**Kick-off: stair-climbing smart power wheelchair**

A hire company lends chairs to visitors in old hill towns, where hotels, museums and lanes have steps but few lifts. It keeps its chairs for years and mends them in its own workshop, and every idle day costs it a hire. It wants a power wheelchair that drives on level ground and carries its rider up and down ordinary stairs, with a helper at hand.

- Rider up to 136 kg. Chair with batteries at most 145 kg.
- Stairs with risers of 150 to 200 mm and treads of 250 to 300 mm, often wet. Sixteen steps within a minute, with the seat kept level.
- At least 10 km/h on the flat, ramps of 1 in 8, and turning on the spot.
- At most 760 mm wide, for 800 mm doors.
- Seat height from 490 to 760 mm, set by the rider, who can also recline and raise the legs unaided.
- Riders stand on the lowered footplate to get in and out: 1,334 N.
- Kerb drops count as 2 g.
- Supply of 25.2 V, to suit the customer's chargers. Four hours' driving at an average of 300 W.
- If the power fails, or if rider or helper presses stop, the chair must hold where it is, on a stair too. We will submit it to ISO 7176-28.
- Any drive or wearing part must come out with the main frame left together.

We plan 300 chairs a year at a factory cost of no more than €9,000, bought units included. We are a metalworking and moulding shop for mobility aids. A dedicated tool must pay for itself within three years' output, and two fitters build each chair with hand tools.

**Design reasoning**

**What the hill town asks, in numbers**

At the brief's limits chair and rider weigh 145 + 136 = 281 kg, or 2,760 N. The steepest stair is atan(200/250) = 38.7 degrees. The widest spacing of step noses is √(200² + 300²) = 361 mm.

**1. Belts for stairs, wheels for streets**

- A three-wheel cluster needs axles about 320 mm apart to match a 200 by 250 mm step. Even with 150 mm wheels it sweeps a 520 mm circle, higher than the lowest seat.
- Belts alone would climb. Turning on the spot would then take about 0.6 × 2,760 × 0.89/4 = 368 N m of scrubbing, on customers' floors.
- So two cleated belts carry the chair on stairs and four 250 mm wheels carry it elsewhere. The wheels swing up clear of the belts.

The belt's flat run is 890 mm, so at least two step noses always carry it. The chair climbs backward. Behind the heel idler the belt rises 17 degrees to meet the first step.

**2. The beams lift the seat**

A single-stage lifting column with 270 mm of stroke is at least 270 mm tall when closed. At the lowest setting the seat hinge is only 370 mm up, which leaves 100 mm for belts that are 118 mm high at the sprocket. Instead the seat hinges on the upper end of the track beams. The rear legs tilt the beams from 15 to 38.5 degrees, which raises the hinge from 369 to 640 mm. A pitch drive levels the seat, on the flat and on stairs alike.

**3. Driving the belts**

Each belt must pull 863 N up the steepest stair. It loses about 323 N more if it rubs on its HDPE rail at a friction of 0.3. On a 14-tooth sprocket of 44.6 mm pitch radius that is 53 N m. A 250 W gearmotor gives 64 N m at 30 rpm, or 0.14 m/s.

Its brake holds 2 × 100 = 200 N m. One brake alone therefore has the torque for the whole chair, which asks 77 N m. Whether one belt grips enough to hold it without slewing has to be worked out. The gearbox bearings carry the overhung belt pull, and the supplier must confirm that.

**4. Turning without castors**

A 250 mm castor with 50 mm of trail sweeps a 350 mm circle. The width limit leaves less than 190 mm beside each beam. The front wheels therefore carry twelve free rollers each and roll sideways, while the rear hub motors steer.

A 1 in 8 ramp asks (342 + 55) × 0.125/2 = 25 N m a wheel, with 2% rolling loss. The motors are rated at 31 N m. The price is that the rear wheels alone take side loads.

**5. Swinging wheels under load**

The rider sits near mid-wheelbase, so each axle carries about 1,380 N, give or take a tenth.

| Axis | Needs | Has |
|---|---|---|
| Rear legs, low seat | 1,380 × 0.44 = 607 N m | 10 kN × 79 mm = 790 N m |
| Rear legs, high seat | 1,380 × 0.396 = 546 N m | 10 kN × 66 mm = 660 N m |
| Front arms | 1,380 × 0.174 = 240 N m | 5 kN × 62 mm = 310 N m |
| Seat pitch | 157 kg × 9.81 × 0.33 m = 508 N m with the legs raised | about 650 N m through rocker and links, an estimate |
| Backrest | 82 kg of trunk, 0.33 m up, leaning 37 degrees: 160 N m | 3 kN × 65 mm = 195 N m |

In a 2 g drop the lift actuator must hold 2 × 546/0.066 = 16.5 kN, and it holds 20. The front one must hold 7.7 kN, and it holds 10. Self-locking screws keep every position without power.

Both legs sit on one 35 mm shaft of 42CrMo4 with 30 mm hexagon ends. If one leg took 640 N m alone, its hexagon would see about 126 MPa in torsion.

**6. Rear legs the tooling rule allows**

Each leg is a hollow shell 38 mm deep with 7 mm walls, the lower of which thickens toward the shaft. Milling it from solid wastes metal and hours. A die-casting tool would serve only 300 of each hand a year. Sand casting in A356 needs just patterns, and the mill finishes the two faces. The hollow also houses the motor's plug.

**7. A frame that opens for its drives**

Two 8 mm plates of 6061 stand 246 mm apart, joined by three 25 mm rods, a cross member and two extruded housings. A 60 × 60 × 5 mm tube outside each plate carries its belt.

The three chassis actuators hook over their rods and are closed by a bolted keeper, so they come out with the frame whole. Slots in the plates let the gearmotors drop out with the front housing.

Whole bushes in the rocker and whole spacer rings on the rods would need a side plate off. Ours are acetal, slit so that they spring over their rods, and the bushes slide into the rocker's hub from its ends. They stand 3 mm proud, so that pliers can draw a worn one. When the drive pushes, actuator and links press them with at most about 5 + 5 × 80/150 = 7.7 kN, or 9 MPa over the 25 by 17 mm of each bush that lies in the hub. At the 10 kN that the actuator holds in a drop, it is 18 MPa. Acetal yields at about 65 MPa, so neither crushes them; creep under the steady load has to be worked out.

**8. Seat, leg rest and footplate**

The cradle and back are welded steel tube, which is cheap to saw and bend in small numbers. A 100 mm aluminium extrusion carries the footplate. With the seat at mid-height and a rider standing at the toe, the leg rest actuator must hold 1,334 × 0.352/0.072 = 6.5 kN, and it holds 8. With the seat lowest, the leg rest leans about 30 degrees to clear the floor, and the same load asks 1,334 × 0.382/0.068 = 7.5 kN. That is too near 8: it needs a stronger actuator or a longer lever.

**9. Power, stop and cables**

- Two packs of 25.2 V and 25.6 Ah feed one drive board each. The left side's drives total 830 + 250 + 250 + 170 = 1,500 W, or 60 A, so its plugs and relay are rated at 70 A behind a 60 A fuse.
- The rider's and helper's stop buttons lie in series. Opening either cuts all drives and closes the four wheel and track brakes, whatever the processors do.
- The track, hub and pitch cables are tied along the belly pan. Each hub cable loops over the leg's pivot to a plug pair inside the leg. Its grommets are slit, so it need not be cut to change a belt.

**Making**

- Plates, brackets and lugs: laser cut, then bent, drilled or welded. One side plate serves both sides.
- Front housing, battery dock and leg rest column: sawn from extrusions, with screw ports in the housing and dock profiles.
- Shafts, pins, hubs, idlers, rocker bushes and spacer rings: turned. Front arms: milled from bar.
- Roller cores: die cast in zinc, since 24 a chair makes 7,200 a year.
- Outer covers, mudguards and footplate: injection moulded. These sixteen shapes lean hardest on the tooling rule.
- Control pod and board covers: laser sintered, without tools.
- Belts, tyres and roller treads: moulded rubber. Cushions: skinned foam.

**Assembly and mending**

1. Fit gearmotors and pivot sleeves to the side plates. Stand rods, cross member, front housing, dock and rocker on the right plate and close with the left.
2. Add the track frames, hook in the actuators, then fit sprockets and belts with the tension screws backed off.
3. Push the two shafts through and pin their cranks.
4. Raise the belly pan with its boards. Fit batteries, hood, seat cradle and covers.
5. Shim the shafts. Add front arms and rear legs with their wheels.
6. Add seat pan, cushions, back, footplate, armrests and pod.

To change a belt, the fitter removes that side's covers, front arm and leg. One M10 screw holds each arm or leg on its shaft.

**Check against the brief**

- Mass: met, about 125 kg against 145.
- Width: met, 685 mm over the rear wheel covers against 760.
- Sixteen steps within a minute: not shown. The flight takes 16 × 361/140 = 41 s on the belts; the time for getting on and off the stair has to be worked out, then tested.
- Level seat: met on the stair itself, where the pitch range of 12 to 52 degrees against the beam covers slopes of 27 to 39. At its ends it is missed: the beams may tip faster than the drive's 4 degrees a second. The swinging wheels must ease the beams over both ends within that rate; how they do so, and whether the minute's spare 19 s allow it, has to be worked out and then tested.
- Seat height: met, about 490 to 760 mm. At the lowest, the leg rest must swing forward to clear the floor.
- Speed: met, 12 km/h against 10. Ramp: met by calculation, 25 N m a wheel of 31. Turning on the spot: to be tested.
- Recline and leg raising: met, both powered. The legs ask 56 N m, and their drive gives at least 2.5 kN × 40 mm = 100.
- Supply: met, both packs give 25.2 V.
- Four hours: 1,290 Wh/300 W = 4.3 h when new. That leaves little for ageing; to be tested. Once the packs lose 7% it is missed, so they must be larger, or the customer must say how early it would replace them.
- Standing on the footplate: with the rider 110 mm ahead of the hinge, the foot arms and the actuator hold by calculation. At the toe, the rear screw in each foot arm sees about 8.5 kN. A class 10.9 M5 button head breaks at about 11.8 kN, too close for a standing rider, so these are M6 cap screws of that class, which break at about 20.9 kN. Under the column's heel the base plate bends with 8.5 kN × 9.6 mm = 82 N m a side. Over a strip 28 mm wide that makes about 490 MPa in a 6 mm plate, twice what 6061 bears before it yields, but 175 MPa in ours of 10 mm. With the seat lowest, a rider at the toe brings the leg rest actuator too near its limit, so it needs the change named in section 8. The base plate and standing at the toe are then to be tested.
- 2 g drops: the three chassis actuators hold, the pitch one with 5 × 2 × 508/650 = 7.8 kN of its 10. The fully reclined backrest puts 2 × 160/0.065 = 4.9 kN on its actuator, more than the 3 kN that it pushes, so the back has one that holds 8, as the leg rest's does; that, the legs and the front wheels' rollers are to be tested.
- Stop and hold: the brakes hold by calculation; on the ramp the hub brakes give 2 × 12 × 5 = 120 N m against 43. Grip on wet steps and balance on the steepest stair, where the margin is small, are to be tested. Until the belts reach farther down the stair, that balance counts as missed. The length has to be worked out with the heaviest rider leaning forward; it costs turning room and room for the footplate. The front wheels must hold the nose higher to keep the belts off the floor, and the beams must lie flatter at the lowest seat, or it rises above 490 mm. ISO 7176-28: to be tested.
- Removal with the frame together: met, though a belt is slow work.
- Two fitters with hand tools: to be tried; sleeves, bushes and bearings need a hand press.
- Cost and tool pay-back: not costed. Sand-cast legs, extrusions and shared plates serve it, but the sums against €9,000 and 900 chairs must come before release.
- Years of hire: not shown. Fatigue at the shafts' cross-pin holes and in the welds has to be worked out.

Weak spots still open:

- There is no suspension; the wheels' grip on uneven paving has to be worked out.
- With the nose low, the belts clear the floor by only 19 mm. Which kerbs that passes has to be worked out.
- Step noses pass 6 mm under the belly pan, and less as belt and rail wear; how much wear is allowed must be settled.
- The front sensors see the floor 0.47 m ahead of the axle with the seat at mid-height and tilted 7 degrees, but only about 0.14 m with it lowest and level. At 2 m/s² of braking that is enough below about 5 and 2.7 km/h, before any time to react. Near stairs the rider therefore picks a slow mode with the mode key. In it the controller works out the sensors' reach from the seat's height and tilt, allows 0.2 s for reaction, and keeps to a speed that stops the chair within that reach: 3.5 km/h in the first case and 1.5 km/h in the second, which take 0.43 and 0.13 m. Reaction and braking are to be tested. At full speed the rider alone guards against a drop. Either the sensors must reach farther, or the customer must say whether it would lend the chair so; we have no answer yet.
- The battery lid has no gasket against its dock, and needs one for wet weather.
- The drive boards' temperature at 60 A is still to be measured.

The model that follows has neither the longer belts, with the higher nose and flatter beams that they ask for, nor a way to ease the beams over the stair's ends. I hold back its release until both are in, the leg rest has its stronger actuator or longer lever, and the cost sums are done.

design.py (build123d, millimetres) builds the pieces and their assembly, and ends with product, the parts list, where each made piece names the folder of its shop programs. Part 1 of 4:

FILE: design.py
"""Stair-climbing smart power wheelchair: two track beams, four swinging wheels and a self-levelling seat.

Each link is drawn in side view: x rearward along the link, y up, z across toward the rider's left.
The seat hinges on the top of the track beams. The lift legs raise the beams from 15 to 38.5 degrees
while the pitch drive keeps the seat level, which lifts it from 490 to 760 mm.
"""

import functools
import math

from build123d import *


CUT, KEEP = Mode.SUBTRACT, Mode.INTERSECT
FLIP = Rot(180, 0, 0)


def sin(angle):
    return math.sin(math.radians(angle))


def cos(angle):
    return math.cos(math.radians(angle))


def tan(angle):
    return math.tan(math.radians(angle))


def polar(radius, angle, about=(0, 0)):
    return (about[0] + radius * cos(angle), about[1] + radius * sin(angle))


def heading(a, b):
    return math.degrees(math.atan2(b[1] - a[1], b[0] - a[0]))


def bolt_circle(diameter, count, start=0, about=(0, 0)):
    return [polar(diameter / 2, start + 360 * k / count, about) for k in range(count)]


def frame(at, angle=0, z=0):
    return Pos(at[0], at[1], z) * Rot(0, 0, angle)


def seen(place, at):
    """A point of a link in the side view of the link that carries it."""
    return tuple((place * Pos(*at)).position)[:2]


def aim(at, way):
    """The place of a screw whose head looks along way."""
    return Plane(at, x_dir=(0, 0, 1) if abs(way[2]) < 0.5 else (1, 0, 0), z_dir=way).location


def on_top(points, z):
    return [Pos(x, y, z) for x, y in points]


def beneath(points, z):
    return [Pos(x, y, z) * FLIP for x, y in points]


def within(place, places):
    return [place * p for p in places]


def twin(place):
    """The same place on the other side of the chair."""
    p = Plane(place)
    return Plane(*((v.X, v.Y, -v.Z) for v in (p.origin, p.x_dir, p.z_dir))).location


def both(*places):
    return [*places, *map(twin, places)]


def pair(z, place=Location()):
    return [place * Pos(0, 0, z), place * Pos(0, 0, -z)]


# ---- Standard sizes
CLEARANCE = {3: 3.4, 4: 4.5, 5: 5.5, 6: 6.6, 8: 9, 10: 11}  # ISO 273
PITCH = {3: 0.5, 4: 0.7, 5: 0.8, 6: 1, 8: 1.25, 10: 1.5}
TAP_DRILL = {3: 2.5, 4: 3.3, 5: 4.2, 6: 5, 8: 6.8, 10: 8.5}
CAP_HEAD = {5: (8.5, 5, 4), 6: (10, 6, 5), 8: (13, 8, 6)}  # ISO 4762: diameter, height, key
BUTTON_HEAD = {3: (5.7, 1.65, 2), 4: (7.6, 2.2, 2.5), 5: (9.5, 2.75, 3), 6: (10.5, 3.3, 4), 8: (14, 4.4, 5)}  # ISO 7380
BEARING_BORE, BEARING_D, BEARING_W = 20, 42, 12  # 6004
PIN_D, PIN_HOLE, CLIP_GROOVE, CLIP_T, PIN_PLAY = 11.95, 12.2, 9, 1.1, 0.7  # DIN 6799 clips
AXLE_GROOVE, AXLE_CLIP_T = 12, 1.3  # DIN 6799 12
PIPE_D, PIPE_T, PIPE_HOLE = 12, 1.5, 12.2  # EN 10305 tube, for crush sleeves
STANDOFF_D, WASHER_T = 4.2, 2
WALL = 3  # moulded covers
CORNER_R, ROOT_R, LAND = WALL / 2, 0.6, 1  # inside corners between moulded walls; at ribs and well floors; the least height of a rim
EDGE_BREAK = 0.3  # on cut edges that a hand meets
DRAIN_D = 7  # in the belly pan
GAP = 0.1  # weld fit-up
ROLLED_R, EXTRUDED_R = 4, 2  # corners of steel and aluminium tube

# ---- Chassis
NOSE, BEAM_ANGLE = (15, 78), 22
INNER, PLATE_T = 123, 8
OUTER = INNER + PLATE_T
BELLY, DECK, PAN_T = -44, 100, 3
PAN_FROM, PAN_TO = 51, 885
HOUSING = [(58, 44), (4, 60), (-36, 38), (-53, -4), (-37, -34), (-10, -47), (50, -47)]
HOUSING_PORTS = [(4.5, 52), (52, 39.5), (44, -37)]
DECK_LINE = [(58, 44), (110, 50), (230, DECK)]
FRONT_PIVOT, LEG_PIVOT, SEAT_PIVOT = (170, 0), (395, 0), (790, 90)
PITCH_ANCHOR, ROCKER_PIVOT, LIFT_ANCHOR = (235, 17), (590, 17), (758, 62)
ANCHORS, ROD_D, SPIGOT_D = [PITCH_ANCHOR, ROCKER_PIVOT, LIFT_ANCHOR], 25, 20
CROSS_AT, CROSS_BAR, CROSS_PORT, FRAME_BOLTS = 110, (40, 20), 12, 660
LANE, EYE_W, COLLAR_W = 86, 30, 16  # actuator lanes beside the rocker
ROCKER_BUSH_L, BUSH_PROUD = 20, 3  # pliers draw a worn bush by its proud end
HOOK, KEEPER_T = 30, 6  # each actuator's tail hooks over its rod, and a keeper closes it
DOCK = frame((852, 104), 39)
DOCK_FLOOR, DOCK_FRONT, DOCK_REAR, DOCK_W, DOCK_T = -45, 150, 115, 110, 3.5
DOCK_PORTS = [(-50, -15), (-50, -88), (78, -115)]
DOCK_SOCKET, PACK_Z, PACK_W = -42, 61.4, 122
AS150_W, AS150_H, AS150_IN, AS150_PITCH, AS150_HOOD = 25, 12, 14, 14, 38  # AS150U plugs at both ends of each battery lead
AS150_FLANGE, AS150_EARS = 2.5, [(-17.5, 0), (17.5, 0)]
DOCK_PLUG = aim((DOCK_FLOOR, DOCK_SOCKET, PACK_Z), (-1, 0, 0))
LID_T, LID_LIP, PORT_D = 2, DOCK_W + 5, 24
LID_LINE = [(DOCK_FRONT + 1.5, 0), (DOCK_REAR + 0.5, -LID_LIP)]
LID = frame(LID_LINE[0], heading(*LID_LINE))
CHARGING_PORT = LID * aim((57, LID_T, PACK_Z), (0, 1, 0))  # on the axis of the pack's XLR socket
CABLE_HOLE, CABLE_HOLE_D, PLUG_HOLE_D = (325, 0), 24, 32  # the frame passes a Mega-Fit housing, the covers an M23 plug
BOARD_AT, BOARD_Z, BOARD_SIZE, BOARD_T, BOARD_LIFT = 730, 60, (190, 118), 1.6, 3
BOARD_HOLES = [(-76, -24), (-88, 35), (-14, -54), (-14, 54), (89, -54), (89, 54)]
BRIDGE_X = -60  # the row of half bridges
CASE_T, CASE_H, EAVE, GASKET_T, GASKET_GAP = 2, 31, 12, 3, 2  # the cover over both drive boards
RESISTOR_AT, RESISTOR_Z, RESISTOR_FOOT, RESISTOR_EARS = 462, 94, 3.5, [(-17.5, -18.5), (17.5, 18.5)]
SENSOR_AT, SENSOR_EAR = 866, 16
TIE_ROWS, TIE_PITCH, MOUNT_H = range(130, 521, 78), 12, 4

# ---- Tracks: 20 mm pitch belt
BELT_PITCH, BELT_TEETH, SPROCKET_TEETH, BELT_W = 20, 112, 14, 50
TOOTH_H, CORD_DEPTH, CARCASS_T, CLEAT_H, RIB_H, RIB_W = 5, 1.5, 10, 6, 3, 8.8  # a step nose between two cleats passes 6 under the belly pan
SPROCKET_R, IDLER_R = SPROCKET_TEETH * BELT_PITCH / 2 / math.pi, 40  # pitch radii
# The belt rises 17 degrees from the heel idler to the tail idler. With the tyres against a riser of 150 to 200, the step's nose meets this ramp at 24 to 27 degrees.
HEEL_AT, IDLER_AT = (890, IDLER_R - SPROCKET_R), (984.8, 25)
TOOTH_TIP = CORD_DEPTH + TOOTH_H
FRAME_FROM, FRAME_TO, FRAME_W, FRAME_T = 84, 845, 60, 5
TRACK_Z, FRAME_Z = OUTER + FRAME_W / 2, OUTER + FRAME_W
RAIL_Y, GROOVE_W, GROOVE_H, SLIDE_FROM, SLIDE_RAMP = TOOTH_TIP - SPROCKET_R, 10, 3.5, 38, 30
HUB_W, YOKE_T, YOKE_BRIDGE_T, YOKE_GAP, YOKE_H, YOKE_FROM, JACK_AT = 40, 4, 10, 41.2, 49.4, 740, 690
AXLE_GRIP = YOKE_GAP + 2 * YOKE_T + 0.6
MOTOR_D, MOTOR_L, MOTOR_SPIGOT, MOTOR_SHAFT, KEY_W, SPROCKET_HUB = 84, 118, 48, 20, 6, 39

# ---- Shafts, arms and legs
SHAFT_D, SHAFT_HEX, BUSH_D, SLEEVE_D, BUSH_FLANGE, SHIM_T = 35, 30, 41, 48, 2.5, 1
THRUST_Z, FLOAT_SHIM = FRAME_Z + SHIM_T + BUSH_FLANGE + 0.2, 1.5  # shims of 0.3 to 2.5 are picked to leave each shaft 0.4 of end float
CRANK_HUB_D, CRANK_HUB_W, CRANK_GAP, LUG_T, CROSS_PIN = 50, 68, 46, 6, 12
FRONT_CRANK, FRONT_CRANK_ANGLE, LEG_CRANK, LEG_CRANK_ANGLE = 70, -82, 80, 120
WHEEL_R, FRONT_Z, REAR_Z = 125, 275, 306
ARM_L, ARM_Z, ARM_T = 174, 208, 28
LEG_L, LEG_Z, LEG_T, LEG_WALL, LEG_COVER_T = 443, 228, 38, 7, 2
KNEE, KNEE_INSIDE = (276, 112, 22), (214, -2, -42)  # centre and radius
LEG_ROOT = (53, 24, 31)  # the hollow ends round ahead of the hub, so the lower wall thickens toward it
LEG_BOSSES = [(62, 51), (151, 82), (276, 124), (139, 24), (303, 15), (387, 74)]
LEG_WINDOW = frame((133, 48.5), 20)  # the motor's plug pair is reached through it
LEG_TIES = [LEG_WINDOW * Pos(83, 0), frame((335, 68), -32)]  # tie bridges for the motor's plug and for its lead
RELEASE_Z = LEG_Z - 9  # the brake release knob's face
REFLECTOR = Pos(335, 108.3, LEG_T / 2) * Rot(0, 0, -25.25) * Rot(-88, 0, 0)
STRUT_TIP, STRUT_T, STRUT_ROLLER_W = polar(155, -32), 10, 22.6
HUB_SPIGOT, RIM_R, TYRE_W = 40, 101, 64
RIM_W, RIM_FLANGE, TYRE_STRETCH = 50, 4, 2  # the tyre is stretched 2% onto its seat, between two flanges

# ---- Omnidirectional wheels
ROLLERS, ROLLER_AXIS, ROLLER_FROM, ROLLER_TO = 12, 93, -1, 55
ROLLER_GROOVES = (12, 26, 40)
FINGER_T, FINGER_SCREW, BARREL_D, ROLLER_PIN_FROM = 15, polar(43, 18), 64, 16
BARREL_Z, ROLLER_PIN_D = -8, 6
ROLLER_MOUTH, CORE_FROM, CORE_TO, ROLLER_BUSH_D, ROLLER_BUSH_L = 29.6, 22.4, ROLLER_TO + 0.6, 8, 10

# ---- Covers
COVER_FROM, COVER_Z, SKIRT = OUTER + 2.5, FRAME_Z + WALL, -38
PANEL_H, POD_H, INSERT_T = 10, 22, 2
TAIL_POD = [(840, 90), (942, -5), (1026, 54), (970, 198)]
TAIL_SCREWS = [(885, 98), (985, 98)]
TAIL_LENSES = [frame((935, 122), 39), frame((962, 54), 39)]
PANEL_SCREWS, NOSE_SCREW = [(275, 18), (470, 0), (625, 0), (825, 0)], (215, -16)
HOOD_SLOT, HOOD_ROOF = (416, 640, 44), [(841, 114, 26), (430, 136, 300)]
HOOD_NOTCH = [(668, 105.5), (900, 96.5), (900, 160), (668, 160)]  # in the flange, a way for each seat bracket
HOOD_PORT = frame(HOOD_ROOF[0], heading(*HOOD_ROOF)) * aim((55, 0, -48), (0, -1, 0))

# ---- Seat
SEAT_TILT, RECLINE, REST_ANGLE, FOOT_ANGLE = 7, 16, 17, 13
RAIL_Z, RAIL_W, RAIL_H, RAIL_TOP, RAIL_FROM, RAIL_TO = 195.5, 25, 40, 62, -558, -110
RAIL_IN, RAIL_OUT, RAIL_MID = RAIL_Z - RAIL_W / 2, RAIL_Z + RAIL_W / 2, RAIL_TOP - RAIL_H / 2
TUBES_AT, TUBE_W, TUBE_T, SHEET_T = (-500, -285, -125), 30, 2, 2
TUBE_UNDER, SEAT_FRONT = RAIL_TOP - TUBE_W, -562
LINK_TOP, LINK_L, ROCKER_ARM, ROCKER_CRANK = (-285, 8), 165, 150, polar(80, -54)
BACK_HINGE, RECLINE_FOOT, RECLINE_TOP = (-89, 60), (-16, 62), (40, 315)
REST_HINGE, REST_LUG, REST_PIN, REST_L = (-562, 14), (-494, -12), 325, 360
LUG_GAP, HINGE_T, HINGE_Z, REST_EYE_W = 21, 4, 168, 70
COLUMN_W, COLUMN_FRONT, COLUMN_REAR, COLUMN_T, COLUMN_TOP, COLUMN_MITRE = 100, -32, 30, 4, 20, 13
FOOT_DROP, FOOT_W, FOOT_TOE, FOOT_H, FOOT_BASE_T, FOOT_ARM_T, FOOT_NOTCH = 42, 340, -205, 21, 10, 12, -48
FOOT_GAP = 1.6  # squeezes a 2 mm friction washer, which keeps the footplate folded
FOOT_HINGE = frame((0, -REST_L), FOOT_ANGLE)
COLUMN_HEEL = seen(FOOT_HINGE, (11, -FOOT_DROP))  # behind it the column seats flat on the foot base
CALF_AT, CALF_Z, BRACKET_T = -125, 118, 3
BACK_D, BACK_Z, BACK_FROM, BACK_BEND, BACK_R, BACK_TURN, BACK_REACH = 22, HINGE_Z + 1, -14, 480, 44, 75, 45
PUSH_BAR = polar(BACK_REACH + BACK_R, 90 - BACK_TURN, polar(BACK_R, 180 - BACK_TURN, (BACK_R, BACK_BEND)))
BARS_AT, BAR_D, BAR_END = (170, RECLINE_TOP[1], 455), 20, BACK_Z - 6
BACK_COVER, BACK_COVER_H, STOP_AT = (250, 296), 70, (70, 80)
STEM_W, SOCKET_W, SOCKET_FROM, SOCKET_TO, STEM_FROM, KNOB_AT = 16, 25, 508, 565, 380, 522
SOCKET_X = PUSH_BAR[0] - (BACK_D + SOCKET_W) / 2
KNUCKLES, HEAD_PLATE_X = [(SOCKET_X, SOCKET_TO + 10), (28, 632)], -8
SIDE_PAD, SIDE_PAD_Z, SIDE_HOLES = (-92, 308), 231, (288, 342, 396)  # the pads go up one hole with raised armrests
SIDE_BOLTS = SIDE_HOLES[:2]
HANDLE_D, HANDLE_R, HANDLE = 12, 22, [(BACK_D / 2, 215), (72, 215), (72, 135), (BACK_D / 2, 135)]
ARMREST_Y, ARMREST_Z, ARMREST_W, ARMREST_H, ARMREST_T, ARMREST_FROM, ARMREST_TO = 215, 240.5, 35, 40, 3, -422, -130
POST_T, POST_BOLTS, POST_ROWS, ARM_PAD_FROM, ARM_PAD_W = 15, (-240, -197), (0, 30, 60), -350, 40  # three heights
POST_NECK = [(-256, 84), (-281, 168)]
ARMREST_PIVOT, ARMREST_STOP = (-245, ARMREST_Y), (60, 20, 30)  # the armrest lies on its stop, and stands against its end when swung up
PEG_X, PEG_D, PEG_L, PEG_FIT = -310, 6, 18, 0.02  # a dowel in the post locks the lowered armrest
PEG_HOLE, LEVER_TURNS = PEG_D - PEG_FIT, 3  # with its lever backed off so far, the armrest slides off the dowel
STOP_BLOCK = Pos(ARMREST_PIVOT[0] - (ARMREST_H + ARMREST_STOP[0]) / 2, ARMREST_Y - (ARMREST_H + ARMREST_STOP[1]) / 2)
STOP_BOLTS, RAIL_PLATE_X, RAIL_PLATE_HOLES = [(-20, 0), (15, 0)], -440, [(-22, 0), (22, 0)]
POD_AT, POD_W, POD_BAR, POD_BAR_SCREW = (-445, 180), 64, (20, 12), -400
POD_SIDE = [(0, 0), (0, 52), (-150, 52), (-232, 112), (-252, 96), (-172, 0)]
POD_SCREWS = [(-20, 35), (-168, 16), (-232, 94)]
POD_BOARD, POD_BOARD_AT, JOYSTICK_X, POWER_X, RIDER_STOP_X = (150, 59), (-80, 7), -62, -96, -124
POD_HOLES = [(JOYSTICK_X, 30), (POWER_X, 12.2), (RIDER_STOP_X, 16.2)]
STOP_TABS, STOP_SLOT, KEYPAD, KEYPAD_TAIL = 5, (3.4, 1.2), (26, 50), -11
SEAT_BOARD, SEAT_BOARD_X = (100, 120), -205
SEAT_BOARD_HOLES = [(x, y) for x in (-45, 45) for y in (-30, 30)]
LAMP_Z, FASCIA_Y, FASCIA_D, LAP_BELT_X = 164, 38, 26, -160
SENSOR_TAB = frame((RAIL_FROM + 20, RAIL_TOP - RAIL_H - BRACKET_T), -45)  # its sensor sees the floor 0.47 m ahead of the front axle

CHASSIS = Plane.YZ.location * frame(NOSE, BEAM_ANGLE)


def slope_to_floor(pivot, length):
    return math.degrees(math.asin(((CHASSIS * Pos(*pivot)).position.Z - WHEEL_R) / length))


def rocker_angle(top):
    d = math.dist(ROCKER_PIVOT, top)
    return heading(ROCKER_PIVOT, top) + math.degrees(math.acos((d**2 + ROCKER_ARM**2 - LINK_L**2) / (2 * d * ROCKER_ARM)))


def strung(a, b, z=0):
    """The places of an actuator's case at a and of its rod eye at b."""
    return frame(a, heading(a, b), z), frame(b, heading(a, b), z)


FRONT = frame(FRONT_PIVOT, 180 + slope_to_floor(FRONT_PIVOT, ARM_L) - BEAM_ANGLE)
LEGS = frame(LEG_PIVOT, -slope_to_floor(LEG_PIVOT, LEG_L) - BEAM_ANGLE)
SEAT = frame(SEAT_PIVOT, -BEAM_ANGLE - SEAT_TILT)
ROCKER = frame(ROCKER_PIVOT, rocker_angle(seen(SEAT, LINK_TOP)))
LINK, LINK_END = strung(seen(ROCKER, (ROCKER_ARM, 0)), seen(SEAT, LINK_TOP))
BACK = SEAT * frame(BACK_HINGE, -RECLINE)
REST = SEAT * frame(REST_HINGE, -REST_ANGLE)
FOOT = REST * FOOT_HINGE
POD = SEAT * frame(POD_AT, 0, -ARMREST_Z)
FRONT_CASE, FRONT_ROD = (p * FLIP for p in strung(ROCKER_PIVOT, seen(FRONT, polar(FRONT_CRANK, FRONT_CRANK_ANGLE)), -LANE))
LIFT_CASE, LIFT_ROD = (p * FLIP for p in strung(LIFT_ANCHOR, seen(LEGS, polar(LEG_CRANK, LEG_CRANK_ANGLE)), LANE))
PITCH_CASE, PITCH_ROD = strung(PITCH_ANCHOR, seen(ROCKER, ROCKER_CRANK))
RECLINE_CASE, RECLINE_ROD = strung(seen(SEAT, RECLINE_FOOT), seen(BACK, RECLINE_TOP))
REST_CASE, REST_ROD = strung(seen(SEAT, REST_LUG), seen(REST, (0, -REST_PIN)))
CRANKS = [FRONT * frame((0, 0), FRONT_CRANK_ANGLE, -LANE), LEGS * frame((0, 0), LEG_CRANK_ANGLE, LANE)]
FRONT_WHEEL, REAR_WHEEL, LEG = FRONT * Pos(ARM_L, 0, FRONT_Z), LEGS * Pos(LEG_L, 0, REAR_Z), LEGS * Pos(0, 0, LEG_Z)
STATIONS = [Rot(0, 0, 360 * k / ROLLERS) for k in range(ROLLERS)]
ROLLER = aim((ROLLER_AXIS, 0, 0), (0, 1, 0))
IDLERS = [place for at in (IDLER_AT, HEEL_AT) for place in both(Pos(*at, TRACK_Z))]
LEVEL = Rot(-90, 0, 0)  # a piece drawn in plan lies level in a link
FORWARD = Rot(0, -90, 0) * Rot(0, 0, 90)  # it faces forward, its x up
REARWARD = Rot(0, 90, 0) * Rot(0, 0, 90)
DRIVE_BOARDS = [Pos(BOARD_AT, BELLY + BOARD_LIFT, z) * LEVEL for z in (BOARD_Z, -BOARD_Z)]
CASE = Pos(BOARD_AT, BELLY + BOARD_LIFT) * LEVEL
RESISTORS = [place * LEVEL for place in pair(RESISTOR_Z, Pos(RESISTOR_AT, BELLY))]
BELLY_SENSOR, EDGE_SENSOR = Pos(SENSOR_AT, BELLY) * LEVEL, SENSOR_TAB * Pos(26, BRACKET_T) * LEVEL
SEAT_BOARD_PLACE = Pos(SEAT_BOARD_X, RAIL_TOP - 6, 0) * LEVEL * FLIP
POD_BOARD_PLACE = Pos(*POD_BOARD_AT) * LEVEL
DISPLAY = frame((-189, 80.5), heading(POD_SIDE[3], POD_SIDE[2])) * LEVEL
BACK_COVER_PLACE = Pos(BAR_D / 2, (BARS_AT[0] + BARS_AT[2]) / 2, 0) * REARWARD
FASCIA = Pos(SEAT_FRONT, FASCIA_Y, 0) * FORWARD

# ---- Screws, on the left side of their link
PORT_SCREWS = on_top([*HOUSING_PORTS, *(seen(DOCK, p) for p in DOCK_PORTS)], OUTER)
FRAME_SCREWS = on_top([(CROSS_AT - CROSS_PORT, 0), (CROSS_AT + CROSS_PORT, 0), PITCH_ANCHOR, ROCKER_PIVOT, (FRAME_BOLTS, -4), (FRAME_BOLTS, 16)], OUTER + FRAME_T)
PIVOT_SCREWS = on_top(bolt_circle(33, 2, 0, SEAT_PIVOT), OUTER + 3)
MOTOR_HOLES = bolt_circle(66, 6, -90)
MOTOR_SCREWS = on_top(MOTOR_HOLES[1:], OUTER)
KEEPER_SCREWS = [aim((x, -ROD_D / 2 - KEEPER_T, 0), (0, -1, 0)) for x in (-21, 21)]
RAIL_SCREWS = [aim((x, RAIL_Y + GROOVE_H, 0), (0, -1, 0)) for x in (110, 270, 460, 640, 815)]
PAN_SCREWS = [aim((x, BELLY - PAN_T, INNER + PLATE_T / 2), (0, -1, 0)) for x in (80, 280, 480, 680, 860)]
HOOD_SCREWS = [aim((x, DECK + WALL, INNER + PLATE_T / 2), (0, 1, 0)) for x in (270, 460, 645)]
LID_SCREWS = [aim((DOCK_REAR - 14, -LID_LIP - LID_T, 80), (0, -1, 0))]
FACET_SCREWS = [frame(HOUSING[2], heading(HOUSING[2], HOUSING[1])) * Pos(12, 0, 70) * LEVEL]
SENSOR_SCREWS = beneath([(0, SENSOR_EAR), (0, -SENSOR_EAR)], -PAN_T)
RESISTOR_SCREWS = [r * p for r in RESISTORS for p in on_top(RESISTOR_EARS, RESISTOR_FOOT)]
BOARD_POSTS = [b * p for b in DRIVE_BOARDS for p in on_top(BOARD_HOLES, BOARD_T)]
BOARD_SCREWS = [b * p for b in DRIVE_BOARDS for p in on_top(BOARD_HOLES, CASE_H)]
FRONT_GUARD_SCREWS = on_top([(-62, 0), (-95, 0)], WALL)
GUARD_BOLTS = beneath(bolt_circle(44, 3, 0), 0)
REAR_GUARD_SCREWS = on_top([polar(72, 125), polar(72, 175), polar(100, 150)], WALL)
HUB_SCREWS = beneath(bolt_circle(66, 6, 0, (LEG_L, 0)), LEG_T - LEG_WALL + 1)
CAP_SCREWS = on_top(bolt_circle(53, 3), BARREL_Z + HUB_W / 2 + WALL)
DISC_SCREWS = on_top(bolt_circle(90, 5), TYRE_W / 2 - 4 + WALL)
SEAT_PAN_SCREWS = [aim((x, RAIL_TOP + SHEET_T, RAIL_Z), (0, 1, 0)) for x in (-530, -380, -118)]
SHELL_SCREWS = [aim((-BAR_D / 2 - SHEET_T, y, 125), (-1, 0, 0)) for y in BARS_AT]
BACK_COVER_SCREWS = [aim((BAR_D / 2 + WALL, y, 100), (1, 0, 0)) for y in BARS_AT[::2]]
FASCIA_SCREWS = on_top([(0, y) for y in (-125, -78, 78, 125)], WALL)
CALF_SCREWS = on_top([(18, CALF_AT + d) for d in (-25, 25)], COLUMN_W / 2 + BRACKET_T)
FOOT_ARM_Z = COLUMN_W / 2 + FOOT_GAP + FOOT_ARM_T / 2
FOOT_ARM_SCREWS = [aim((x, -FOOT_DROP - FOOT_BASE_T, FOOT_ARM_Z), (0, -1, 0)) for x in (-115, -70, 14)]
TRAY_SCREWS = [aim((x, -FOOT_DROP - FOOT_BASE_T, z), (0, -1, 0)) for x, z in ((-165, 45), (-140, 125), (-55, 110))]


# ---- Sketches and features
def outline(points, radius=0):
    """A face through corners (x, y) or (x, y, corner radius)."""
    spots, corners = [Vector(*p[:2]) for p in points], []
    for k, p in enumerate(spots):
        r = points[k][2] if len(points[k]) > 2 else radius
        a, b = (spots[k - 1] - p).normalized(), (spots[(k + 1) % len(spots)] - p).normalized()
        half = a.get_angle(b) / 2
        corners.append((p + a * (r / tan(half)), p + (a + b).normalized() * (r / sin(half) - r), p + b * (r / tan(half))) if r else (p,))
    return joined(corners)


def joined(corners):
    edges = []
    for k, corner in enumerate(corners):
        if (corners[k - 1][-1] - corner[0]).length > 1e-6:
            edges.append(Edge.make_line(corners[k - 1][-1], corner[0]))
        if len(corner) == 3:
            edges.append(Edge.make_three_point_arc(*corner))
    face = Face(Wire(edges))
    return face if face.normal_at().Z > 0 else -face


def hull(discs, inset=0):
    """The face inside a string laid anticlockwise round discs (x, y, radius); a negative radius is a hollow."""
    discs = [(x, y, r - inset) for x, y, r in discs]
    sides = [heading(a, b) - math.degrees(math.acos((a[2] - b[2]) / math.dist(a[:2], b[:2]))) for a, b in zip(discs, discs[1:] + discs[:1])]
    corners = []
    for k, (x, y, r) in enumerate(discs):
        turn = (sides[k] - sides[k - 1]) % 360 - 360 * (r < 0)
        corners.append(tuple(Vector(*polar(r, sides[k - 1] + turn * f, (x, y))) for f in (0, 0.5, 1)))
    return joined(corners)


def shrunk(points, inset):
    """An anticlockwise polygon with its sides moved inward."""
    moved = []
    for k, p in enumerate(points):
        a, b = heading(points[k - 1], p), heading(p, points[(k + 1) % len(points)])
        half = ((b - a + 180) % 360 - 180) / 2
        moved.append((*polar(inset / cos(half), a + half + 90, p), *(r - math.copysign(inset, half) for r in p[2:])))
    return moved


def oblong(x0, x1, y0, y1, radius=0):
    return outline([(x0, y0), (x1, y0), (x1, y1), (x0, y1)], radius)


def centred(length, width, radius=0):
    return oblong(-length / 2, length / 2, -width / 2, width / 2, radius)


def disc(diameter, at=(0, 0)):
    return Pos(*at) * Face(Wire.make_circle(diameter / 2))


def hexagon(flats):
    return outline(bolt_circle(flats / cos(30), 6))


def strip(path, thickness, radius):
    """The edge of a bent sheet: the metal lies left of the path; radius is the inner one."""
    near, far = [], []
    for k, p in enumerate(path):
        a, b = heading(*path[max(k - 1, 0):][:2]), heading(*path[min(k, len(path) - 2):][:2])
        half = ((b - a + 180) % 360 - 180) / 2
        near.append((*p, (radius + thickness * (half > 0)) * (half != 0)))
        far.append((*polar(thickness / cos(half), a + half + 90, p), (radius + thickness * (half < 0)) * (half != 0)))
    return outline(near + far[::-1])


def pad(sketch, z0, z1, mode=Mode.ADD, taper=0, at=Location()):
    """Extrudes a sketch from z0 to z1; with a taper it narrows toward z1."""
    face = at * Pos(0, 0, z0) * sketch
    extrude(face if z1 > z0 else -face, abs(z1 - z0), taper=taper, mode=mode)


def plate(sketch, thickness, mode=Mode.ADD, at=Location()):
    pad(sketch, -thickness / 2, thickness / 2, mode, at=at)


def turned(profile, mode=Mode.ADD, places=(Location(),)):
    """Revolves corners (radius, z) about z at each place."""
    solid = Solid.revolve(Plane.XZ * outline(profile), 360, Axis.Z)
    add([place * solid for place in places], mode=mode)


def bar(diameter, z0, z1, mode=Mode.ADD, places=(Location(),), edge=0):
    turned([(0, z0), (diameter / 2, z0, edge), (diameter / 2, z1, edge), (0, z1)], mode, places)


def ring(outside, bore, z0, z1, chamfer=0):
    a, b, c = bore / 2, outside / 2, chamfer
    broken = [(a, z0 + c), (a + c, z0), (b - c, z0), (b, z0 + c), (b, z1 - c), (b - c, z1), (a + c, z1), (a, z1 - c)]
    turned(broken if c else [(a, z0), (b, z0), (b, z1), (a, z1)])


def through(points, diameter):
    """Holes right through, along z."""
    bar(diameter, -400, 400, CUT, [Pos(*(seen(p, (0, 0)) if isinstance(p, Location) else p)) for p in points])


def drilled(places, diameter, depth, start=-1):
    """Holes from start to depth under each screw's head."""
    bar(diameter, -depth, -start, CUT, places)


def tapped(places, size, grip, length):
    """Blind threads of that length, which begin grip under each screw's head."""
    core, end = TAP_DRILL[size] / 2, -grip - length
    floor = end - 3 * PITCH[size]
    turned([(0, 0.5 - grip), (size / 2, 0.5 - grip), (size / 2, end), (core, end), (core, floor), (0, floor - core / tan(59))], CUT, places)


def countersunk(places, size, depth):
    head, hole = 1.12 * size, CLEARANCE[size] / 2
    turned([(0, 0), (head, 0), (hole, hole - head), (hole, -depth), (0, -depth)], CUT, places)


def wells(places, diameter, inset=0, taper=4):
    """Moulded wells that sink screw heads below a cover's face."""
    floor = diameter / 2 + inset
    turned([(0, -inset), (floor, -inset, 0 if inset else ROOT_R), (floor + 40 * tan(taper), 40 - inset), (0, 40 - inset)], CUT, places)


def edges_at(part, z):
    """The edges that lie level at that height."""
    return [e for e in part.edges() if all(abs((e @ t).Z - z) < 0.01 for t in (0, 0.5, 1))]


def tube(width, height, wall, z0, z1, at=Location(), corner=ROLLED_R):
    pad(centred(width, height, corner), z0, z1, at=at)
    pad(centred(width - 2 * wall, height - 2 * wall, max(corner - wall, 0)), z0, z1, CUT, at=at)


def other_hand(piece):
    return mirror(piece, Plane.XY)


ALONG = Rot(0, 90, 0)  # z laid along the link


# ---- Chassis
def motor_slot():
    """Both gearmotors drop out through it with the front housing."""
    return oblong(-13, 13, BELLY - 1, 0)


def make_side_plate():
    edge = [*DECK_LINE[::-1], *((*p, 6) for p in HOUSING[1:5]), (-16, BELLY, 6), (PAN_TO + 5, BELLY, 10), (1019, 70, 8),
            (*seen(DOCK, (DOCK_FRONT + 2, 0)), 4), (864, 114, 10), (775, 114, 20), (750, DECK, 10)]
    here = Pos(0, 0, -INNER - PLATE_T / 2)
    with BuildPart() as p:
        plate(outline(edge), PLATE_T)
        for window in (oblong(275, 365, 42, 78, 10), oblong(480, 620, 42, 78, 10)):
            plate(window, PLATE_T, CUT)
        through([(0, 0)], MOTOR_SPIGOT)
        plate(motor_slot(), PLATE_T, CUT)
        through([FRONT_PIVOT, LEG_PIVOT], SLEEVE_D)
        through(ANCHORS, SPIGOT_D)
        through([SEAT_PIVOT], 20)
        through(PIVOT_SCREWS, 5)
        through([CABLE_HOLE], CABLE_HOLE_D)
        through(MOTOR_SCREWS + PORT_SCREWS, CLEARANCE[6])
        through(FRAME_SCREWS[:2], CLEARANCE[8])
        through(FRAME_SCREWS[4:], 8)
        through(TAIL_SCREWS, 4)
        tapped(within(here, PAN_SCREWS + HOOD_SCREWS), 4, PAN_T, 10)
    return p.part


def make_front_housing():
    with BuildPart() as p:
        plate(strip(HOUSING, 3, 4), 2 * INNER)
        for port in HOUSING_PORTS[:2]:
            plate(disc(12, port), 2 * INNER)
        x, y = HOUSING_PORTS[2]
        plate(outline([(x - 6, y - 8), (x + 6, y - 8), (x + 6, y + 6, 5), (x - 6, y + 6, 5)]), 2 * INNER)
        through(HOUSING_PORTS, TAP_DRILL[6])
        drilled(both(*on_top(HOUSING_PORTS, INNER)), 6, 15)
        drilled(both(*FACET_SCREWS), 3, 4)
    return p.part


def make_battery_dock():
    with BuildPart() as p:
        plate(strip([(DOCK_FRONT, 0), (DOCK_FLOOR, 0), (DOCK_FLOOR, -DOCK_W), (DOCK_REAR, -DOCK_W)], DOCK_T, 2), 2 * INNER)
        for port in DOCK_PORTS:
            plate(disc(13, port), 2 * INNER)
        plate(oblong(DOCK_REAR - 22, DOCK_REAR - 6, -LID_LIP, 1 - DOCK_W), 2 * INNER)
        through(DOCK_PORTS, TAP_DRILL[6])
        drilled(both(*on_top(DOCK_PORTS, INNER)), 6, 15)
        drilled(both(DOCK_PLUG), AS150_W, DOCK_T + 1)
        drilled(both(*within(DOCK_PLUG, on_top(AS150_EARS, 0))), 3, DOCK_T + 1)
        drilled(both(*LID_SCREWS), 4, 12)
        drilled(both(aim((DOCK_FLOOR + DOCK_T + 6, -DOCK_W, 100), (0, -1, 0))), 7, DOCK_T + 1)  # drains
    return p.part


def make_battery_lid():
    with BuildPart() as p:
        plate(strip([*LID_LINE, (DOCK_REAR - 24, -LID_LIP)], LID_T, 2), 2 * INNER - 1)
        drilled(both(*LID_SCREWS), 5, LID_T + 1)
        drilled(both(CHARGING_PORT), PORT_D, LID_T + 1)
    return p.part


def make_cross_member():
    with BuildPart() as p:
        plate(centred(*CROSS_BAR), 2 * INNER)
        tapped(both(*on_top([(-CROSS_PORT, 0), (CROSS_PORT, 0)], INNER)), 8, 0, 20)
    return p.part


def make_anchor_rod():
    r, s, end = ROD_D / 2 - 0.025, SPIGOT_D / 2 - 0.025, OUTER - 0.2
    half = [(r, INNER - 0.5), (r - 0.5, INNER), (s, INNER), (s, end - 0.8), (s - 0.8, end), (0, end)]
    with BuildPart() as p:
        turned([(x, -z) for x, z in half[::-1]] + half)
        tapped(both(Pos(0, 0, end)), 8, 0, 18)
    return p.part


def make_eye_spacer():
    with BuildPart() as p:
        ring(30, 26, LANE + EYE_W / 2 + 0.4, INNER)
        pad(oblong(0, 16, -0.5, 0.5), LANE, INNER + 1, CUT)  # slit, to spring over its rod
    return p.part


def make_keeper():
    with BuildPart() as p:
        plate(oblong(-HOOK, HOOK, -ROD_D / 2 - KEEPER_T, -ROD_D / 2), EYE_W - 2)
        drilled(KEEPER_SCREWS, 8.4, KEEPER_T + 1)
    return p.part


def sensor_holes(sensor):
    drilled(within(sensor, SENSOR_SCREWS), CLEARANCE[3], PAN_T + 1)
    drilled([sensor], 16, PAN_T + 1)


def case_plan(inset=0):
    return centred(BOARD_SIZE[0] + 2 * (0.5 + CASE_T - inset), 2 * (INNER - 1 - inset))


def plug_windows():
    """Side, both ends and height of each; plugs that stand closer than one wall share an opening."""
    windows = []
    for ref, (y, side, family) in DRIVE_SOCKETS.items():
        pitch, margin, high, _ = HEADERS[family]
        half = (pitch * ((len(DRIVE_PLUGS[ref]) - 1) // 2) + margin) / 2
        windows.append((side, y - half, y + half, high))
    windows.sort()
    return windows + [(a[0], a[2], b[1], min(a[3], b[3])) for a, b in zip(windows, windows[1:]) if a[0] == b[0] and b[1] - a[2] < CASE_T]


def make_controller_cover():
    """Its walls close round the plugs, and its eaves shed water past them."""
    end, foot = BOARD_SIZE[0] / 2, GASKET_GAP - BOARD_LIFT
    posts = on_top([seen(CASE.inverse() * post, (0, 0)) for post in BOARD_POSTS], 0)
    with BuildPart() as p:
        pad(case_plan(), foot, CASE_H)
        pad(centred(2 * (end + EAVE), 2 * INNER - 2, 3), CASE_H - CASE_T, CASE_H)
        pad(case_plan(CASE_T), foot, CASE_H - CASE_T, CUT)
        bar(7, BOARD_T, CASE_H - 1, places=posts)
        through(posts, CLEARANCE[3])
        for side, y0, y1, high in plug_windows():
            for z in (BOARD_Z, -BOARD_Z):
                pad(Pos(side * (end + 2), z) * oblong(-2, 2, y0, y1), BOARD_T - 0.6, BOARD_T + high, CUT)
    return p.part


def make_controller_gasket():
    with BuildPart() as p:
        pad(case_plan(-0.8) - case_plan(CASE_T + 2), -BOARD_LIFT, GASKET_T - BOARD_LIFT)  # the cover squeezes it by a third
    return p.part


def make_belly_pan():
    under = BELLY - PAN_T
    with BuildPart() as p:
        plate(strip([(PAN_FROM, under), (PAN_TO + 3, under), (PAN_TO + 3, -17)], PAN_T, 4), 2 * OUTER + 4)
        for side in (1, -1):
            pad(oblong(PAN_TO - 10, PAN_TO + 10, -60, 0), side * (INNER - 0.5), side * (OUTER + 3), CUT)
        countersunk(both(*PAN_SCREWS), 4, PAN_T + 1)
        sensor_holes(BELLY_SENSOR)
        drilled(BOARD_POSTS, STANDOFF_D, 10)
        drilled(RESISTOR_SCREWS, 4, RESISTOR_FOOT + PAN_T + 1)
        drilled(within(CASE, on_top([(BOARD_SIZE[0] / 2 + 10, y) for y in range(-105, 106, 42)], 0)), DRAIN_D, 10)  # drains behind the controller cover
        with BuildSketch(Plane.XZ.offset(-BELLY)):  # bridges for cable ties, which also drain
            with Locations([(x, 0) for x in TIE_ROWS]), GridLocations(0, TIE_PITCH, 1, 10):
                SlotOverall(10, 5)
        extrude(amount=PAN_T, mode=CUT)
    return p.part


def make_pivot_sleeve():
    r, b = SLEEVE_D / 2, BUSH_D / 2
    with BuildPart() as p:
        turned([(b, INNER - 2.5), (27, INNER - 2.5), (27, INNER), (r + 0.03, INNER), (r + 0.03, OUTER - 0.5), (r - 0.05, OUTER),
                (r - 0.05, FRAME_Z - 1), (r - 1, FRAME_Z), (b + 0.5, FRAME_Z), (b, FRAME_Z - 0.5)])
    return p.part


# ---- Tracks
def spanner_window():
    """The belt is tensioned through it, with the tail pod off and the side panel swung up."""
    return oblong(JACK_AT + 16, YOKE_FROM + 14, -22, 22, 8)


@functools.cache
def make_track_frame_left():
    half = FRAME_W / 2
    with BuildPart() as p:
        tube(FRAME_W, FRAME_W, FRAME_T, FRAME_FROM, FRAME_TO, ALONG, EXTRUDED_R)
        through([FRONT_PIVOT, LEG_PIVOT], SLEEVE_D)
        through([CABLE_HOLE], CABLE_HOLE_D)
        through([(JACK_AT, 0)], 20)
        through(FRAME_SCREWS, CLEARANCE[8])
        drilled(within(Pos(0, 0, half - OUTER - FRAME_T), FRAME_SCREWS), 15, FRAME_T + 1)
        drilled(on_top([*PANEL_SCREWS, NOSE_SCREW], half), 4, FRAME_T + 1)
        drilled(RAIL_SCREWS, 4, 11)
        pad(spanner_window(), half - FRAME_T, half, CUT)
    return p.part


def make_track_frame_right():
    return other_hand(make_track_frame_left())


def make_slide_rail():
    a, b, top, floor = BELT_W / 2, GROOVE_W / 2 + 1, -FRAME_W / 2, RAIL_Y + GROOVE_H
    with BuildPart() as p:
        pad(outline([(-a, top), (-a, RAIL_Y), (-b, RAIL_Y), (-b, floor), (b, floor), (b, RAIL_Y), (a, RAIL_Y), (a, top)]), SLIDE_FROM, FRAME_TO, at=ALONG)
        lead = (top - RAIL_Y) / tan(SLIDE_RAMP)  # a ramp at each end leads the belt's teeth on
        plate(outline([(SLIDE_FROM, top), (SLIDE_FROM + lead, RAIL_Y), (FRAME_TO - lead, RAIL_Y), (FRAME_TO, top)]), BELT_W, KEEP)
        countersunk(RAIL_SCREWS, 4, 8)
    return p.part


def make_sprocket():
    r, root, half = SPROCKET_R - CORD_DEPTH, SPROCKET_R - TOOTH_TIP - 0.3, BELT_W / 2
    with BuildPart() as p:
        with BuildSketch(Plane.XY.offset(-half)):
            Circle(r)
            with PolarLocations(0, SPROCKET_TEETH, -90):
                add(outline([(root, -3.6), (r, -6), (r + 1, 0), (r, 6), (root, 3.6)]), mode=CUT)
        extrude(amount=BELT_W)
        floor = SPROCKET_R - TOOTH_TIP - GROOVE_H
        turned([(floor, -GROOVE_W / 2), (r + 1, -GROOVE_W / 2), (r + 1, GROOVE_W / 2), (floor, GROOVE_W / 2)], CUT)
        bore, seat = MOTOR_SHAFT / 2, SPROCKET_HUB - half
        turned([(0, -half), (bore + 0.5, -half), (bore, 0.5 - half), (bore, seat), (14, seat), (14, half), (0, half)], CUT)
        plate(oblong(0, 12.8, -KEY_W / 2, KEY_W / 2), BELT_W, CUT)  # DIN 6885 keyway
    return p.part


BELT_WHEELS = [(0, 0, SPROCKET_R), (*HEEL_AT, IDLER_R), (*IDLER_AT, IDLER_R)]


def belt_point(run, out):
    """A point of the belt, run along the cord from under the sprocket and out from it."""
    facing = -90
    for a, b in zip(BELT_WHEELS, BELT_WHEELS[1:] + BELT_WHEELS[:1]):
        centres = math.dist(a[:2], b[:2])
        turn = round(heading(a, b) - math.degrees(math.acos((a[2] - b[2]) / centres)) - facing, 6) % 360
        wrap, span = math.radians(turn) * a[2], math.sqrt(centres**2 - (a[2] - b[2]) ** 2)
        if run <= wrap:
            return polar(a[2] + out, facing + math.degrees(run / a[2]), a)
        facing, run = facing + turn, run - wrap
        if run <= span:
            return polar(run, facing + 90, polar(a[2] + out, facing, a))
        run -= span
    return polar(SPROCKET_R + out, facing + math.degrees(run / SPROCKET_R))


def make_belt_cord():
    with BuildPart() as p:
        pad(hull(BELT_WHEELS, -0.4) - hull(BELT_WHEELS, 0.4), -BELT_W / 2, BELT_W / 2 - 4)
    return p.part


def make_track_belt():
    back = CARCASS_T - CORD_DEPTH
    runs = [BELT_PITCH * (k - 6) for k in range(BELT_TEETH)]
    tooth = [(-5.5, 0), (-3.3, -TOOTH_TIP + 0.1), (3.3, -TOOTH_TIP + 0.1), (5.5, 0)]
    cleat = [(-8, back - 2), (-3, back + CLEAT_H), (3, back + CLEAT_H), (8, back - 2)]
    with BuildPart() as p:
        with BuildSketch(Plane.XY.offset(-BELT_W / 2)):
            add(hull(BELT_WHEELS, -back))
            add(hull(BELT_WHEELS, CORD_DEPTH), mode=CUT)
            add([outline([belt_point(run + along, out) for along, out in tooth]) for run in runs])
            add([outline([belt_point(run + along, out) for along, out in cleat]) for run in runs[::2]])
        extrude(amount=BELT_W)
        plate(hull(BELT_WHEELS, CORD_DEPTH - 1) - hull(BELT_WHEELS, TOOTH_TIP + RIB_H), RIB_W)  # guide rib
        add(make_belt_cord(), mode=CUT)
    return p.part


def bearing_bore():
    """Two N7 seats for 6004 bearings, with a shoulder between them."""
    r, half, seat = BEARING_D / 2 - 0.01, HUB_W / 2, HUB_W / 2 - BEARING_W
    side = [(18, seat), (r, seat), (r, half - 0.5), (r + 0.5, half)]
    return side[::-1] + [(x, -z) for x, z in side]


def make_idler():
    r, half, groove = IDLER_R - TOOTH_TIP, HUB_W / 2, GROOVE_W / 2
    side = [(r - GROOVE_H, groove), (r, groove), (r, half - 1), (r - 1, half)]
    with BuildPart() as p:
        turned([(x, -z) for x, z in side[::-1]] + side + bearing_bore())
    return p.part


def plain_pin(diameter, length):
    r, half = diameter / 2, length / 2
    turned([(0, -half), (r - 0.6, -half), (r, 0.6 - half), (r, half - 0.6), (r - 0.6, half), (0, half)])

def make_idler_axle():
    r, g, z = BEARING_BORE / 2 - 0.01, AXLE_GROOVE / 2, AXLE_GRIP / 2
    lip = z + AXLE_CLIP_T + 0.1
    half = [(r, z - 0.5), (r - 0.5, z), (g, z), (g, lip), (8, lip), (8, z + 3.4), (7.4, z + 4), (0, z + 4)]
    with BuildPart() as p:
        turned([(x, -z) for x, z in half[::-1]] + half)
    return p.part


def make_bearing_spacer():
    with BuildPart() as p:
        ring(26, BEARING_BORE + 0.5, BEARING_W - HUB_W / 2, HUB_W / 2 - BEARING_W, 0.3)
    return p.part


def make_yoke_cheek():
    with BuildPart() as p:
        half, (x, y) = YOKE_H / 2, IDLER_AT
        plate(outline([(YOKE_FROM, half, 2), (YOKE_FROM, -half, 2), (HEEL_AT[0], -half, 20), (x + 20, y - 15, 15), (x + 20, y + 22, 15), (HEEL_AT[0], half, 20)]), YOKE_T)
        through([HEEL_AT, IDLER_AT], BEARING_BORE)
    return p.part


def make_yoke_bridge():
    with BuildPart() as p:
        pad(centred(YOKE_GAP, YOKE_H - 9), 0, YOKE_BRIDGE_T)
    return p.part


def make_jack_nut():
    with BuildPart() as p:
        plain_pin(19.8, FRAME_W - 1)
        bar(10, -15, 15, CUT, [ALONG])
    return p.part


# ---- Shafts, cranks and rocker
def shaft(shoulder, end, crank_angle, lane):
    r = SHAFT_D / 2 - 0.03
    with BuildPart() as p:
        turned([(0, -end), (r - 1, -end), (r, 1 - end), (r, end - 1), (r - 1, end), (0, end)])
        for side in (1, -1):
            pad(disc(SHAFT_D + 2) - hexagon(SHAFT_HEX - 0.06), side * shoulder, side * end, CUT)
        tapped(both(Pos(0, 0, end)), 10, 0, 20)
        bar(CROSS_PIN, -20, 20, CUT, [frame((0, 0), crank_angle, lane + z) * ALONG for z in (-CROSS_PIN, CROSS_PIN)])
    return p.part


def make_front_shaft():
    return shaft(ARM_Z, ARM_Z + ARM_T - 0.5, FRONT_CRANK_ANGLE, -LANE)


def make_leg_shaft():
    return shaft(LEG_Z, LEG_Z + LEG_T + STRUT_T - 0.5, LEG_CRANK_ANGLE, LANE)


def thrust_ring(end):
    with BuildPart() as p:
        ring(48, SHAFT_D + 0.1, THRUST_Z + FLOAT_SHIM, end, 0.5)
    return p.part


def make_arm_ring():
    return thrust_ring(ARM_Z)


def make_leg_ring():
    return thrust_ring(LEG_Z)


def make_crank_hub():
    with BuildPart() as p:
        ring(CRANK_HUB_D, SHAFT_D, -CRANK_HUB_W / 2, CRANK_HUB_W / 2, 0.8)
        bar(CROSS_PIN, -30, 30, CUT, [Pos(0, 0, z) * ALONG for z in (-CROSS_PIN, CROSS_PIN)])
    return p.part


def crank(length):
    with BuildPart() as p:
        plate(hull([(0, 0, 33), (length, 0, 15)]), LUG_T)
        through([(0, 0)], CRANK_HUB_D + 2 * GAP)
        through([(length, 0)], PIN_HOLE)
    return p.part


def make_front_crank():
    return crank(FRONT_CRANK)


def make_leg_crank():
    return crank(LEG_CRANK)


def make_rocker_hub():
    with BuildPart() as p:
        ring(38, ROD_D + 3, -CRANK_HUB_W / 2, CRANK_HUB_W / 2, 0.5)
    return p.part


def make_rocker_bush():
    half = ROCKER_BUSH_L / 2
    with BuildPart() as p:
        ring(ROD_D + 3.05, ROD_D + 0.05, -half, half, 0.3)  # the hub closes it by 0.05
        pad(oblong(0, ROD_D, -0.5, 0.5), -half - 1, half + 1, CUT)  # slit, to spring over its rod
    return p.part


def make_rocker_plate():
    with BuildPart() as p:
        plate(hull([(0, 0, 26), (*ROCKER_CRANK, 15), (ROCKER_ARM, 0, 15)]), LUG_T)
        plate(outline([(38, 4), (50, -40), (115, -2)], 6), LUG_T, CUT)
        through([(0, 0)], 38 + 2 * GAP)
        through([ROCKER_CRANK, (ROCKER_ARM, 0)], PIN_HOLE)
    return p.part


def make_seat_link():
    with BuildPart() as p:
        plate(hull([(0, 0, 14), (LINK_L, 0, 14)]), LUG_T)
        through([(0, 0), (LINK_L, 0)], 14)
    return p.part


def clevis_pin(grip):
    r, g, z = PIN_D / 2, CLIP_GROOVE / 2, -grip - PIN_PLAY
    with BuildPart() as p:
        turned([(0, 2), (7.4, 2), (7.8, 1.6), (7.8, 0), (r, 0), (r, z), (g, z), (g, z - CLIP_T - 0.05), (r, z - CLIP_T - 0.05),
                (r, z - 3), (r - 0.6, z - 3.6), (0, z - 3.6)])
    return p.part


CRANK_GRIP, LINK_GRIP, LUG_GRIP, FOOT_GRIP = CRANK_GAP + 2 * LUG_T, 2 * LUG_T + 0.5, LUG_GAP + 2 * LUG_T, 2 * FOOT_ARM_Z + FOOT_ARM_T


def make_crank_pin():
    return clevis_pin(CRANK_GRIP)


def make_link_pin():
    return clevis_pin(LINK_GRIP)


def make_lug_pin():
    return clevis_pin(LUG_GRIP)


def make_column_pin():
    return clevis_pin(COLUMN_W)


def make_foot_pin():
    return clevis_pin(FOOT_GRIP)


def make_pivot_cap():
    with BuildPart() as p:
        turned([(0, 0), (29, 0), (29, 5), (24, 10), (0, 10)])
        countersunk([Pos(0, 0, 10)], 10, 11)
    return p.part


# ---- Front arms and wheels
def make_front_arm():
    with BuildPart() as p:
        pad(hull([(0, 0, 31), (ARM_L, 0, 31)]), 0, ARM_T)
        pad(oblong(32, ARM_L - 28, -22, 22, 10), 0, ARM_T - 10, CUT)
        pad(hexagon(SHAFT_HEX), 0, ARM_T, CUT)
        through([(ARM_L, 0)], BEARING_BORE)
        through(within(Pos(ARM_L, 0), FRONT_GUARD_SCREWS), 5)
        through(within(Pos(ARM_L, 0), GUARD_BOLTS), CLEARANCE[4])
    return p.part


def make_stub_axle():
    r, root, seat = BEARING_BORE / 2 - 0.01, ARM_Z + ARM_T - FRONT_Z, BARREL_Z - HUB_W / 2
    start, end = root - ARM_T + 0.5, seat + HUB_W - 0.5
    with BuildPart() as p:
        turned([(0, start), (r - 0.6, start), (r, start + 0.6), (r, root), (13.4, root), (13.4, seat), (r, seat), (r, end - 0.6), (r - 0.6, end), (0, end)])
        tapped([Pos(0, 0, end), Pos(0, 0, start) * FLIP], 8, 0, 20)
    return p.part


def make_front_hub():
    r, half, face = BARREL_D / 2, HUB_W / 2, -FINGER_T / 2 - BARREL_Z
    with BuildPart() as p:
        turned([(r + 4, -half), (49.5, face - 10), (49.5, face), (r, face), (r, half - 1), (r - 1, half), *bearing_bore()], places=[Pos(0, 0, BARREL_Z)])
        through([seen(s, FINGER_SCREW) for s in STATIONS], 6)
        tapped(CAP_SCREWS, 4, WALL, 9)
    return p.part


def make_roller_finger():
    step = 360 / ROLLERS
    foot, following = (BARREL_D / 2 + 0.05) / cos(step / 2), STATIONS[1] * Pos(ROLLER_AXIS, 0)
    a, b, tab = 3.05, 2.95 + step, ROLLER_TO + 1  # the feet wedge each other like the stones of an arch
    edge = [polar(foot, a), polar(54, a), (60.8, 14), (63.8, 30), (66.7, 40), (72.4, tab, 0.5), (99.5, tab), (99.5, tab + 5),
            seen(following, (5.5, 22)), seen(following, (-5.5, 22)), (58.4, 37.5, 8), (56.9, 29, 8), (53.5, 25.5, 3), polar(54, b), polar(foot, b)]
    with BuildPart() as p:
        plate(outline(edge, 1), FINGER_T)
        through([FINGER_SCREW], CLEARANCE[6])
        bar(ROLLER_PIN_D, tab - 1, tab + 12, CUT, [ROLLER])
        bar(ROLLER_PIN_D, ROLLER_PIN_FROM, 24, CUT, [STATIONS[1] * ROLLER])
    return p.part


CORE_SKIN = [(26, 3.6), (27.9, 5.3), (7.4, 29.4), (6, ROLLER_TO)]  # where the tread meets its core


def make_omni_roller_core():
    with BuildPart() as p:
        turned([(ROLLER_BUSH_D / 2, CORE_FROM), (10.2, CORE_FROM), *CORE_SKIN, (CORE_SKIN[-1][0], CORE_TO), (ROLLER_BUSH_D / 2, CORE_TO)])
    return p.part


def tread_radius(z):
    return math.sqrt(WHEEL_R**2 - z**2) - ROLLER_AXIS


def make_omni_roller_tread():
    with BuildPart() as p:
        with BuildSketch(Plane.XZ):
            with BuildLine():
                crown = ThreePointArc([(tread_radius(z), z) for z in (ROLLER_TO, 20, ROLLER_FROM)])
                Polyline(crown @ 1, (ROLLER_MOUTH, ROLLER_FROM), *CORE_SKIN, crown @ 0)
            make_face()
            with Locations([(tread_radius(z), z) for z in ROLLER_GROOVES]):
                Circle(1.5, mode=CUT)
        revolve(axis=Axis.Z)
    return p.part


def dish(radius, base, rise, screws, notches, inset):
    """The body of a wheel cover: a shallow dish with a ring of notches and sunk screws."""
    with BuildPart() as p:
        top = base + rise - inset
        turned([(0, base - inset), (radius - inset, base - inset), (radius - inset - 0.5, top - 3, CORNER_R if inset else 0), (radius - inset - 9, top), (0, top)])
        seat = screws[0].position.Z - WALL
        if seat < base and not inset:
            turned([(0, seat), (4.5 + WALL, seat), (4.5 + WALL + (base - seat) * tan(4), base), (0, base)], places=[s * Pos(0, 0, -seat - WALL) for s in screws])
        wells(screws, 9, inset)
        if inset:
            fillet(edges_at(p, top), CORNER_R)
        else:
            for place in PolarLocations(radius - 17, notches).locations:
                pad(centred(7, 0.3 * radius, 3), top + 0.1, top - 1, CUT, 10, place)
            fillet(edges_at(p, top - 1), ROOT_R)
            turned([(radius - 27, top), (radius - 26, top - 0.8, ROOT_R), (radius - 25, top)], CUT)
    return p.part


def hub_cap_body(inset=0):
    return dish(70, 24, 7, CAP_SCREWS, 8, inset)


def wheel_cover_body(inset=0):
    return dish(RIM_R - 3, TYRE_W / 2 - 4, 8.5, DISC_SCREWS, 10, inset)


def make_hub_cap():
    with BuildPart() as p:
        add(hub_cap_body())
        add(hub_cap_body(WALL), mode=CUT)
        through(CAP_SCREWS, CLEARANCE[4])
    return p.part


def make_wheel_cover():
    with BuildPart() as p:
        add(wheel_cover_body())
        add(wheel_cover_body(WALL), mode=CUT)
        through(DISC_SCREWS, CLEARANCE[4] + 0.5)
    return p.part


FRONT_GUARD_W, REAR_GUARD_W = 62, 52
GUARD_DISC_R, GUARD_RIM_H, GUARD_RIM, FRONT_ROOF = 113, 20, (-120, 50), (-160, -50)  # the front guard's disc; its rim and its roof, from and to in degrees


def guard_bowl(width, inset=0):
    with BuildPart() as p:
        turned([(0, inset), (120 - inset / 2, inset, 12 - inset), (137 - inset, 12 + inset / 2, 16 - inset), (141 - inset, width), (0, width)])
    return p.part


def mudguard(width, start, end, web):
    """A bowl round the wheel, trimmed to a roof from start to end degrees and to a web that carries it."""
    add(guard_bowl(width))
    add(guard_bowl(width, WALL), mode=CUT)
    sectors = [Pos(0, 0, z) * outline([(0, 0), *(polar(220, start + less + (end - start - 2 * less) * k / 4) for k in range(5))])
               for z, less in ((-1, 0), (width - 18, 4), (width + 1, 14))]
    loft(sectors, ruled=True, mode=KEEP)
    pad(disc(web), 0, WALL)
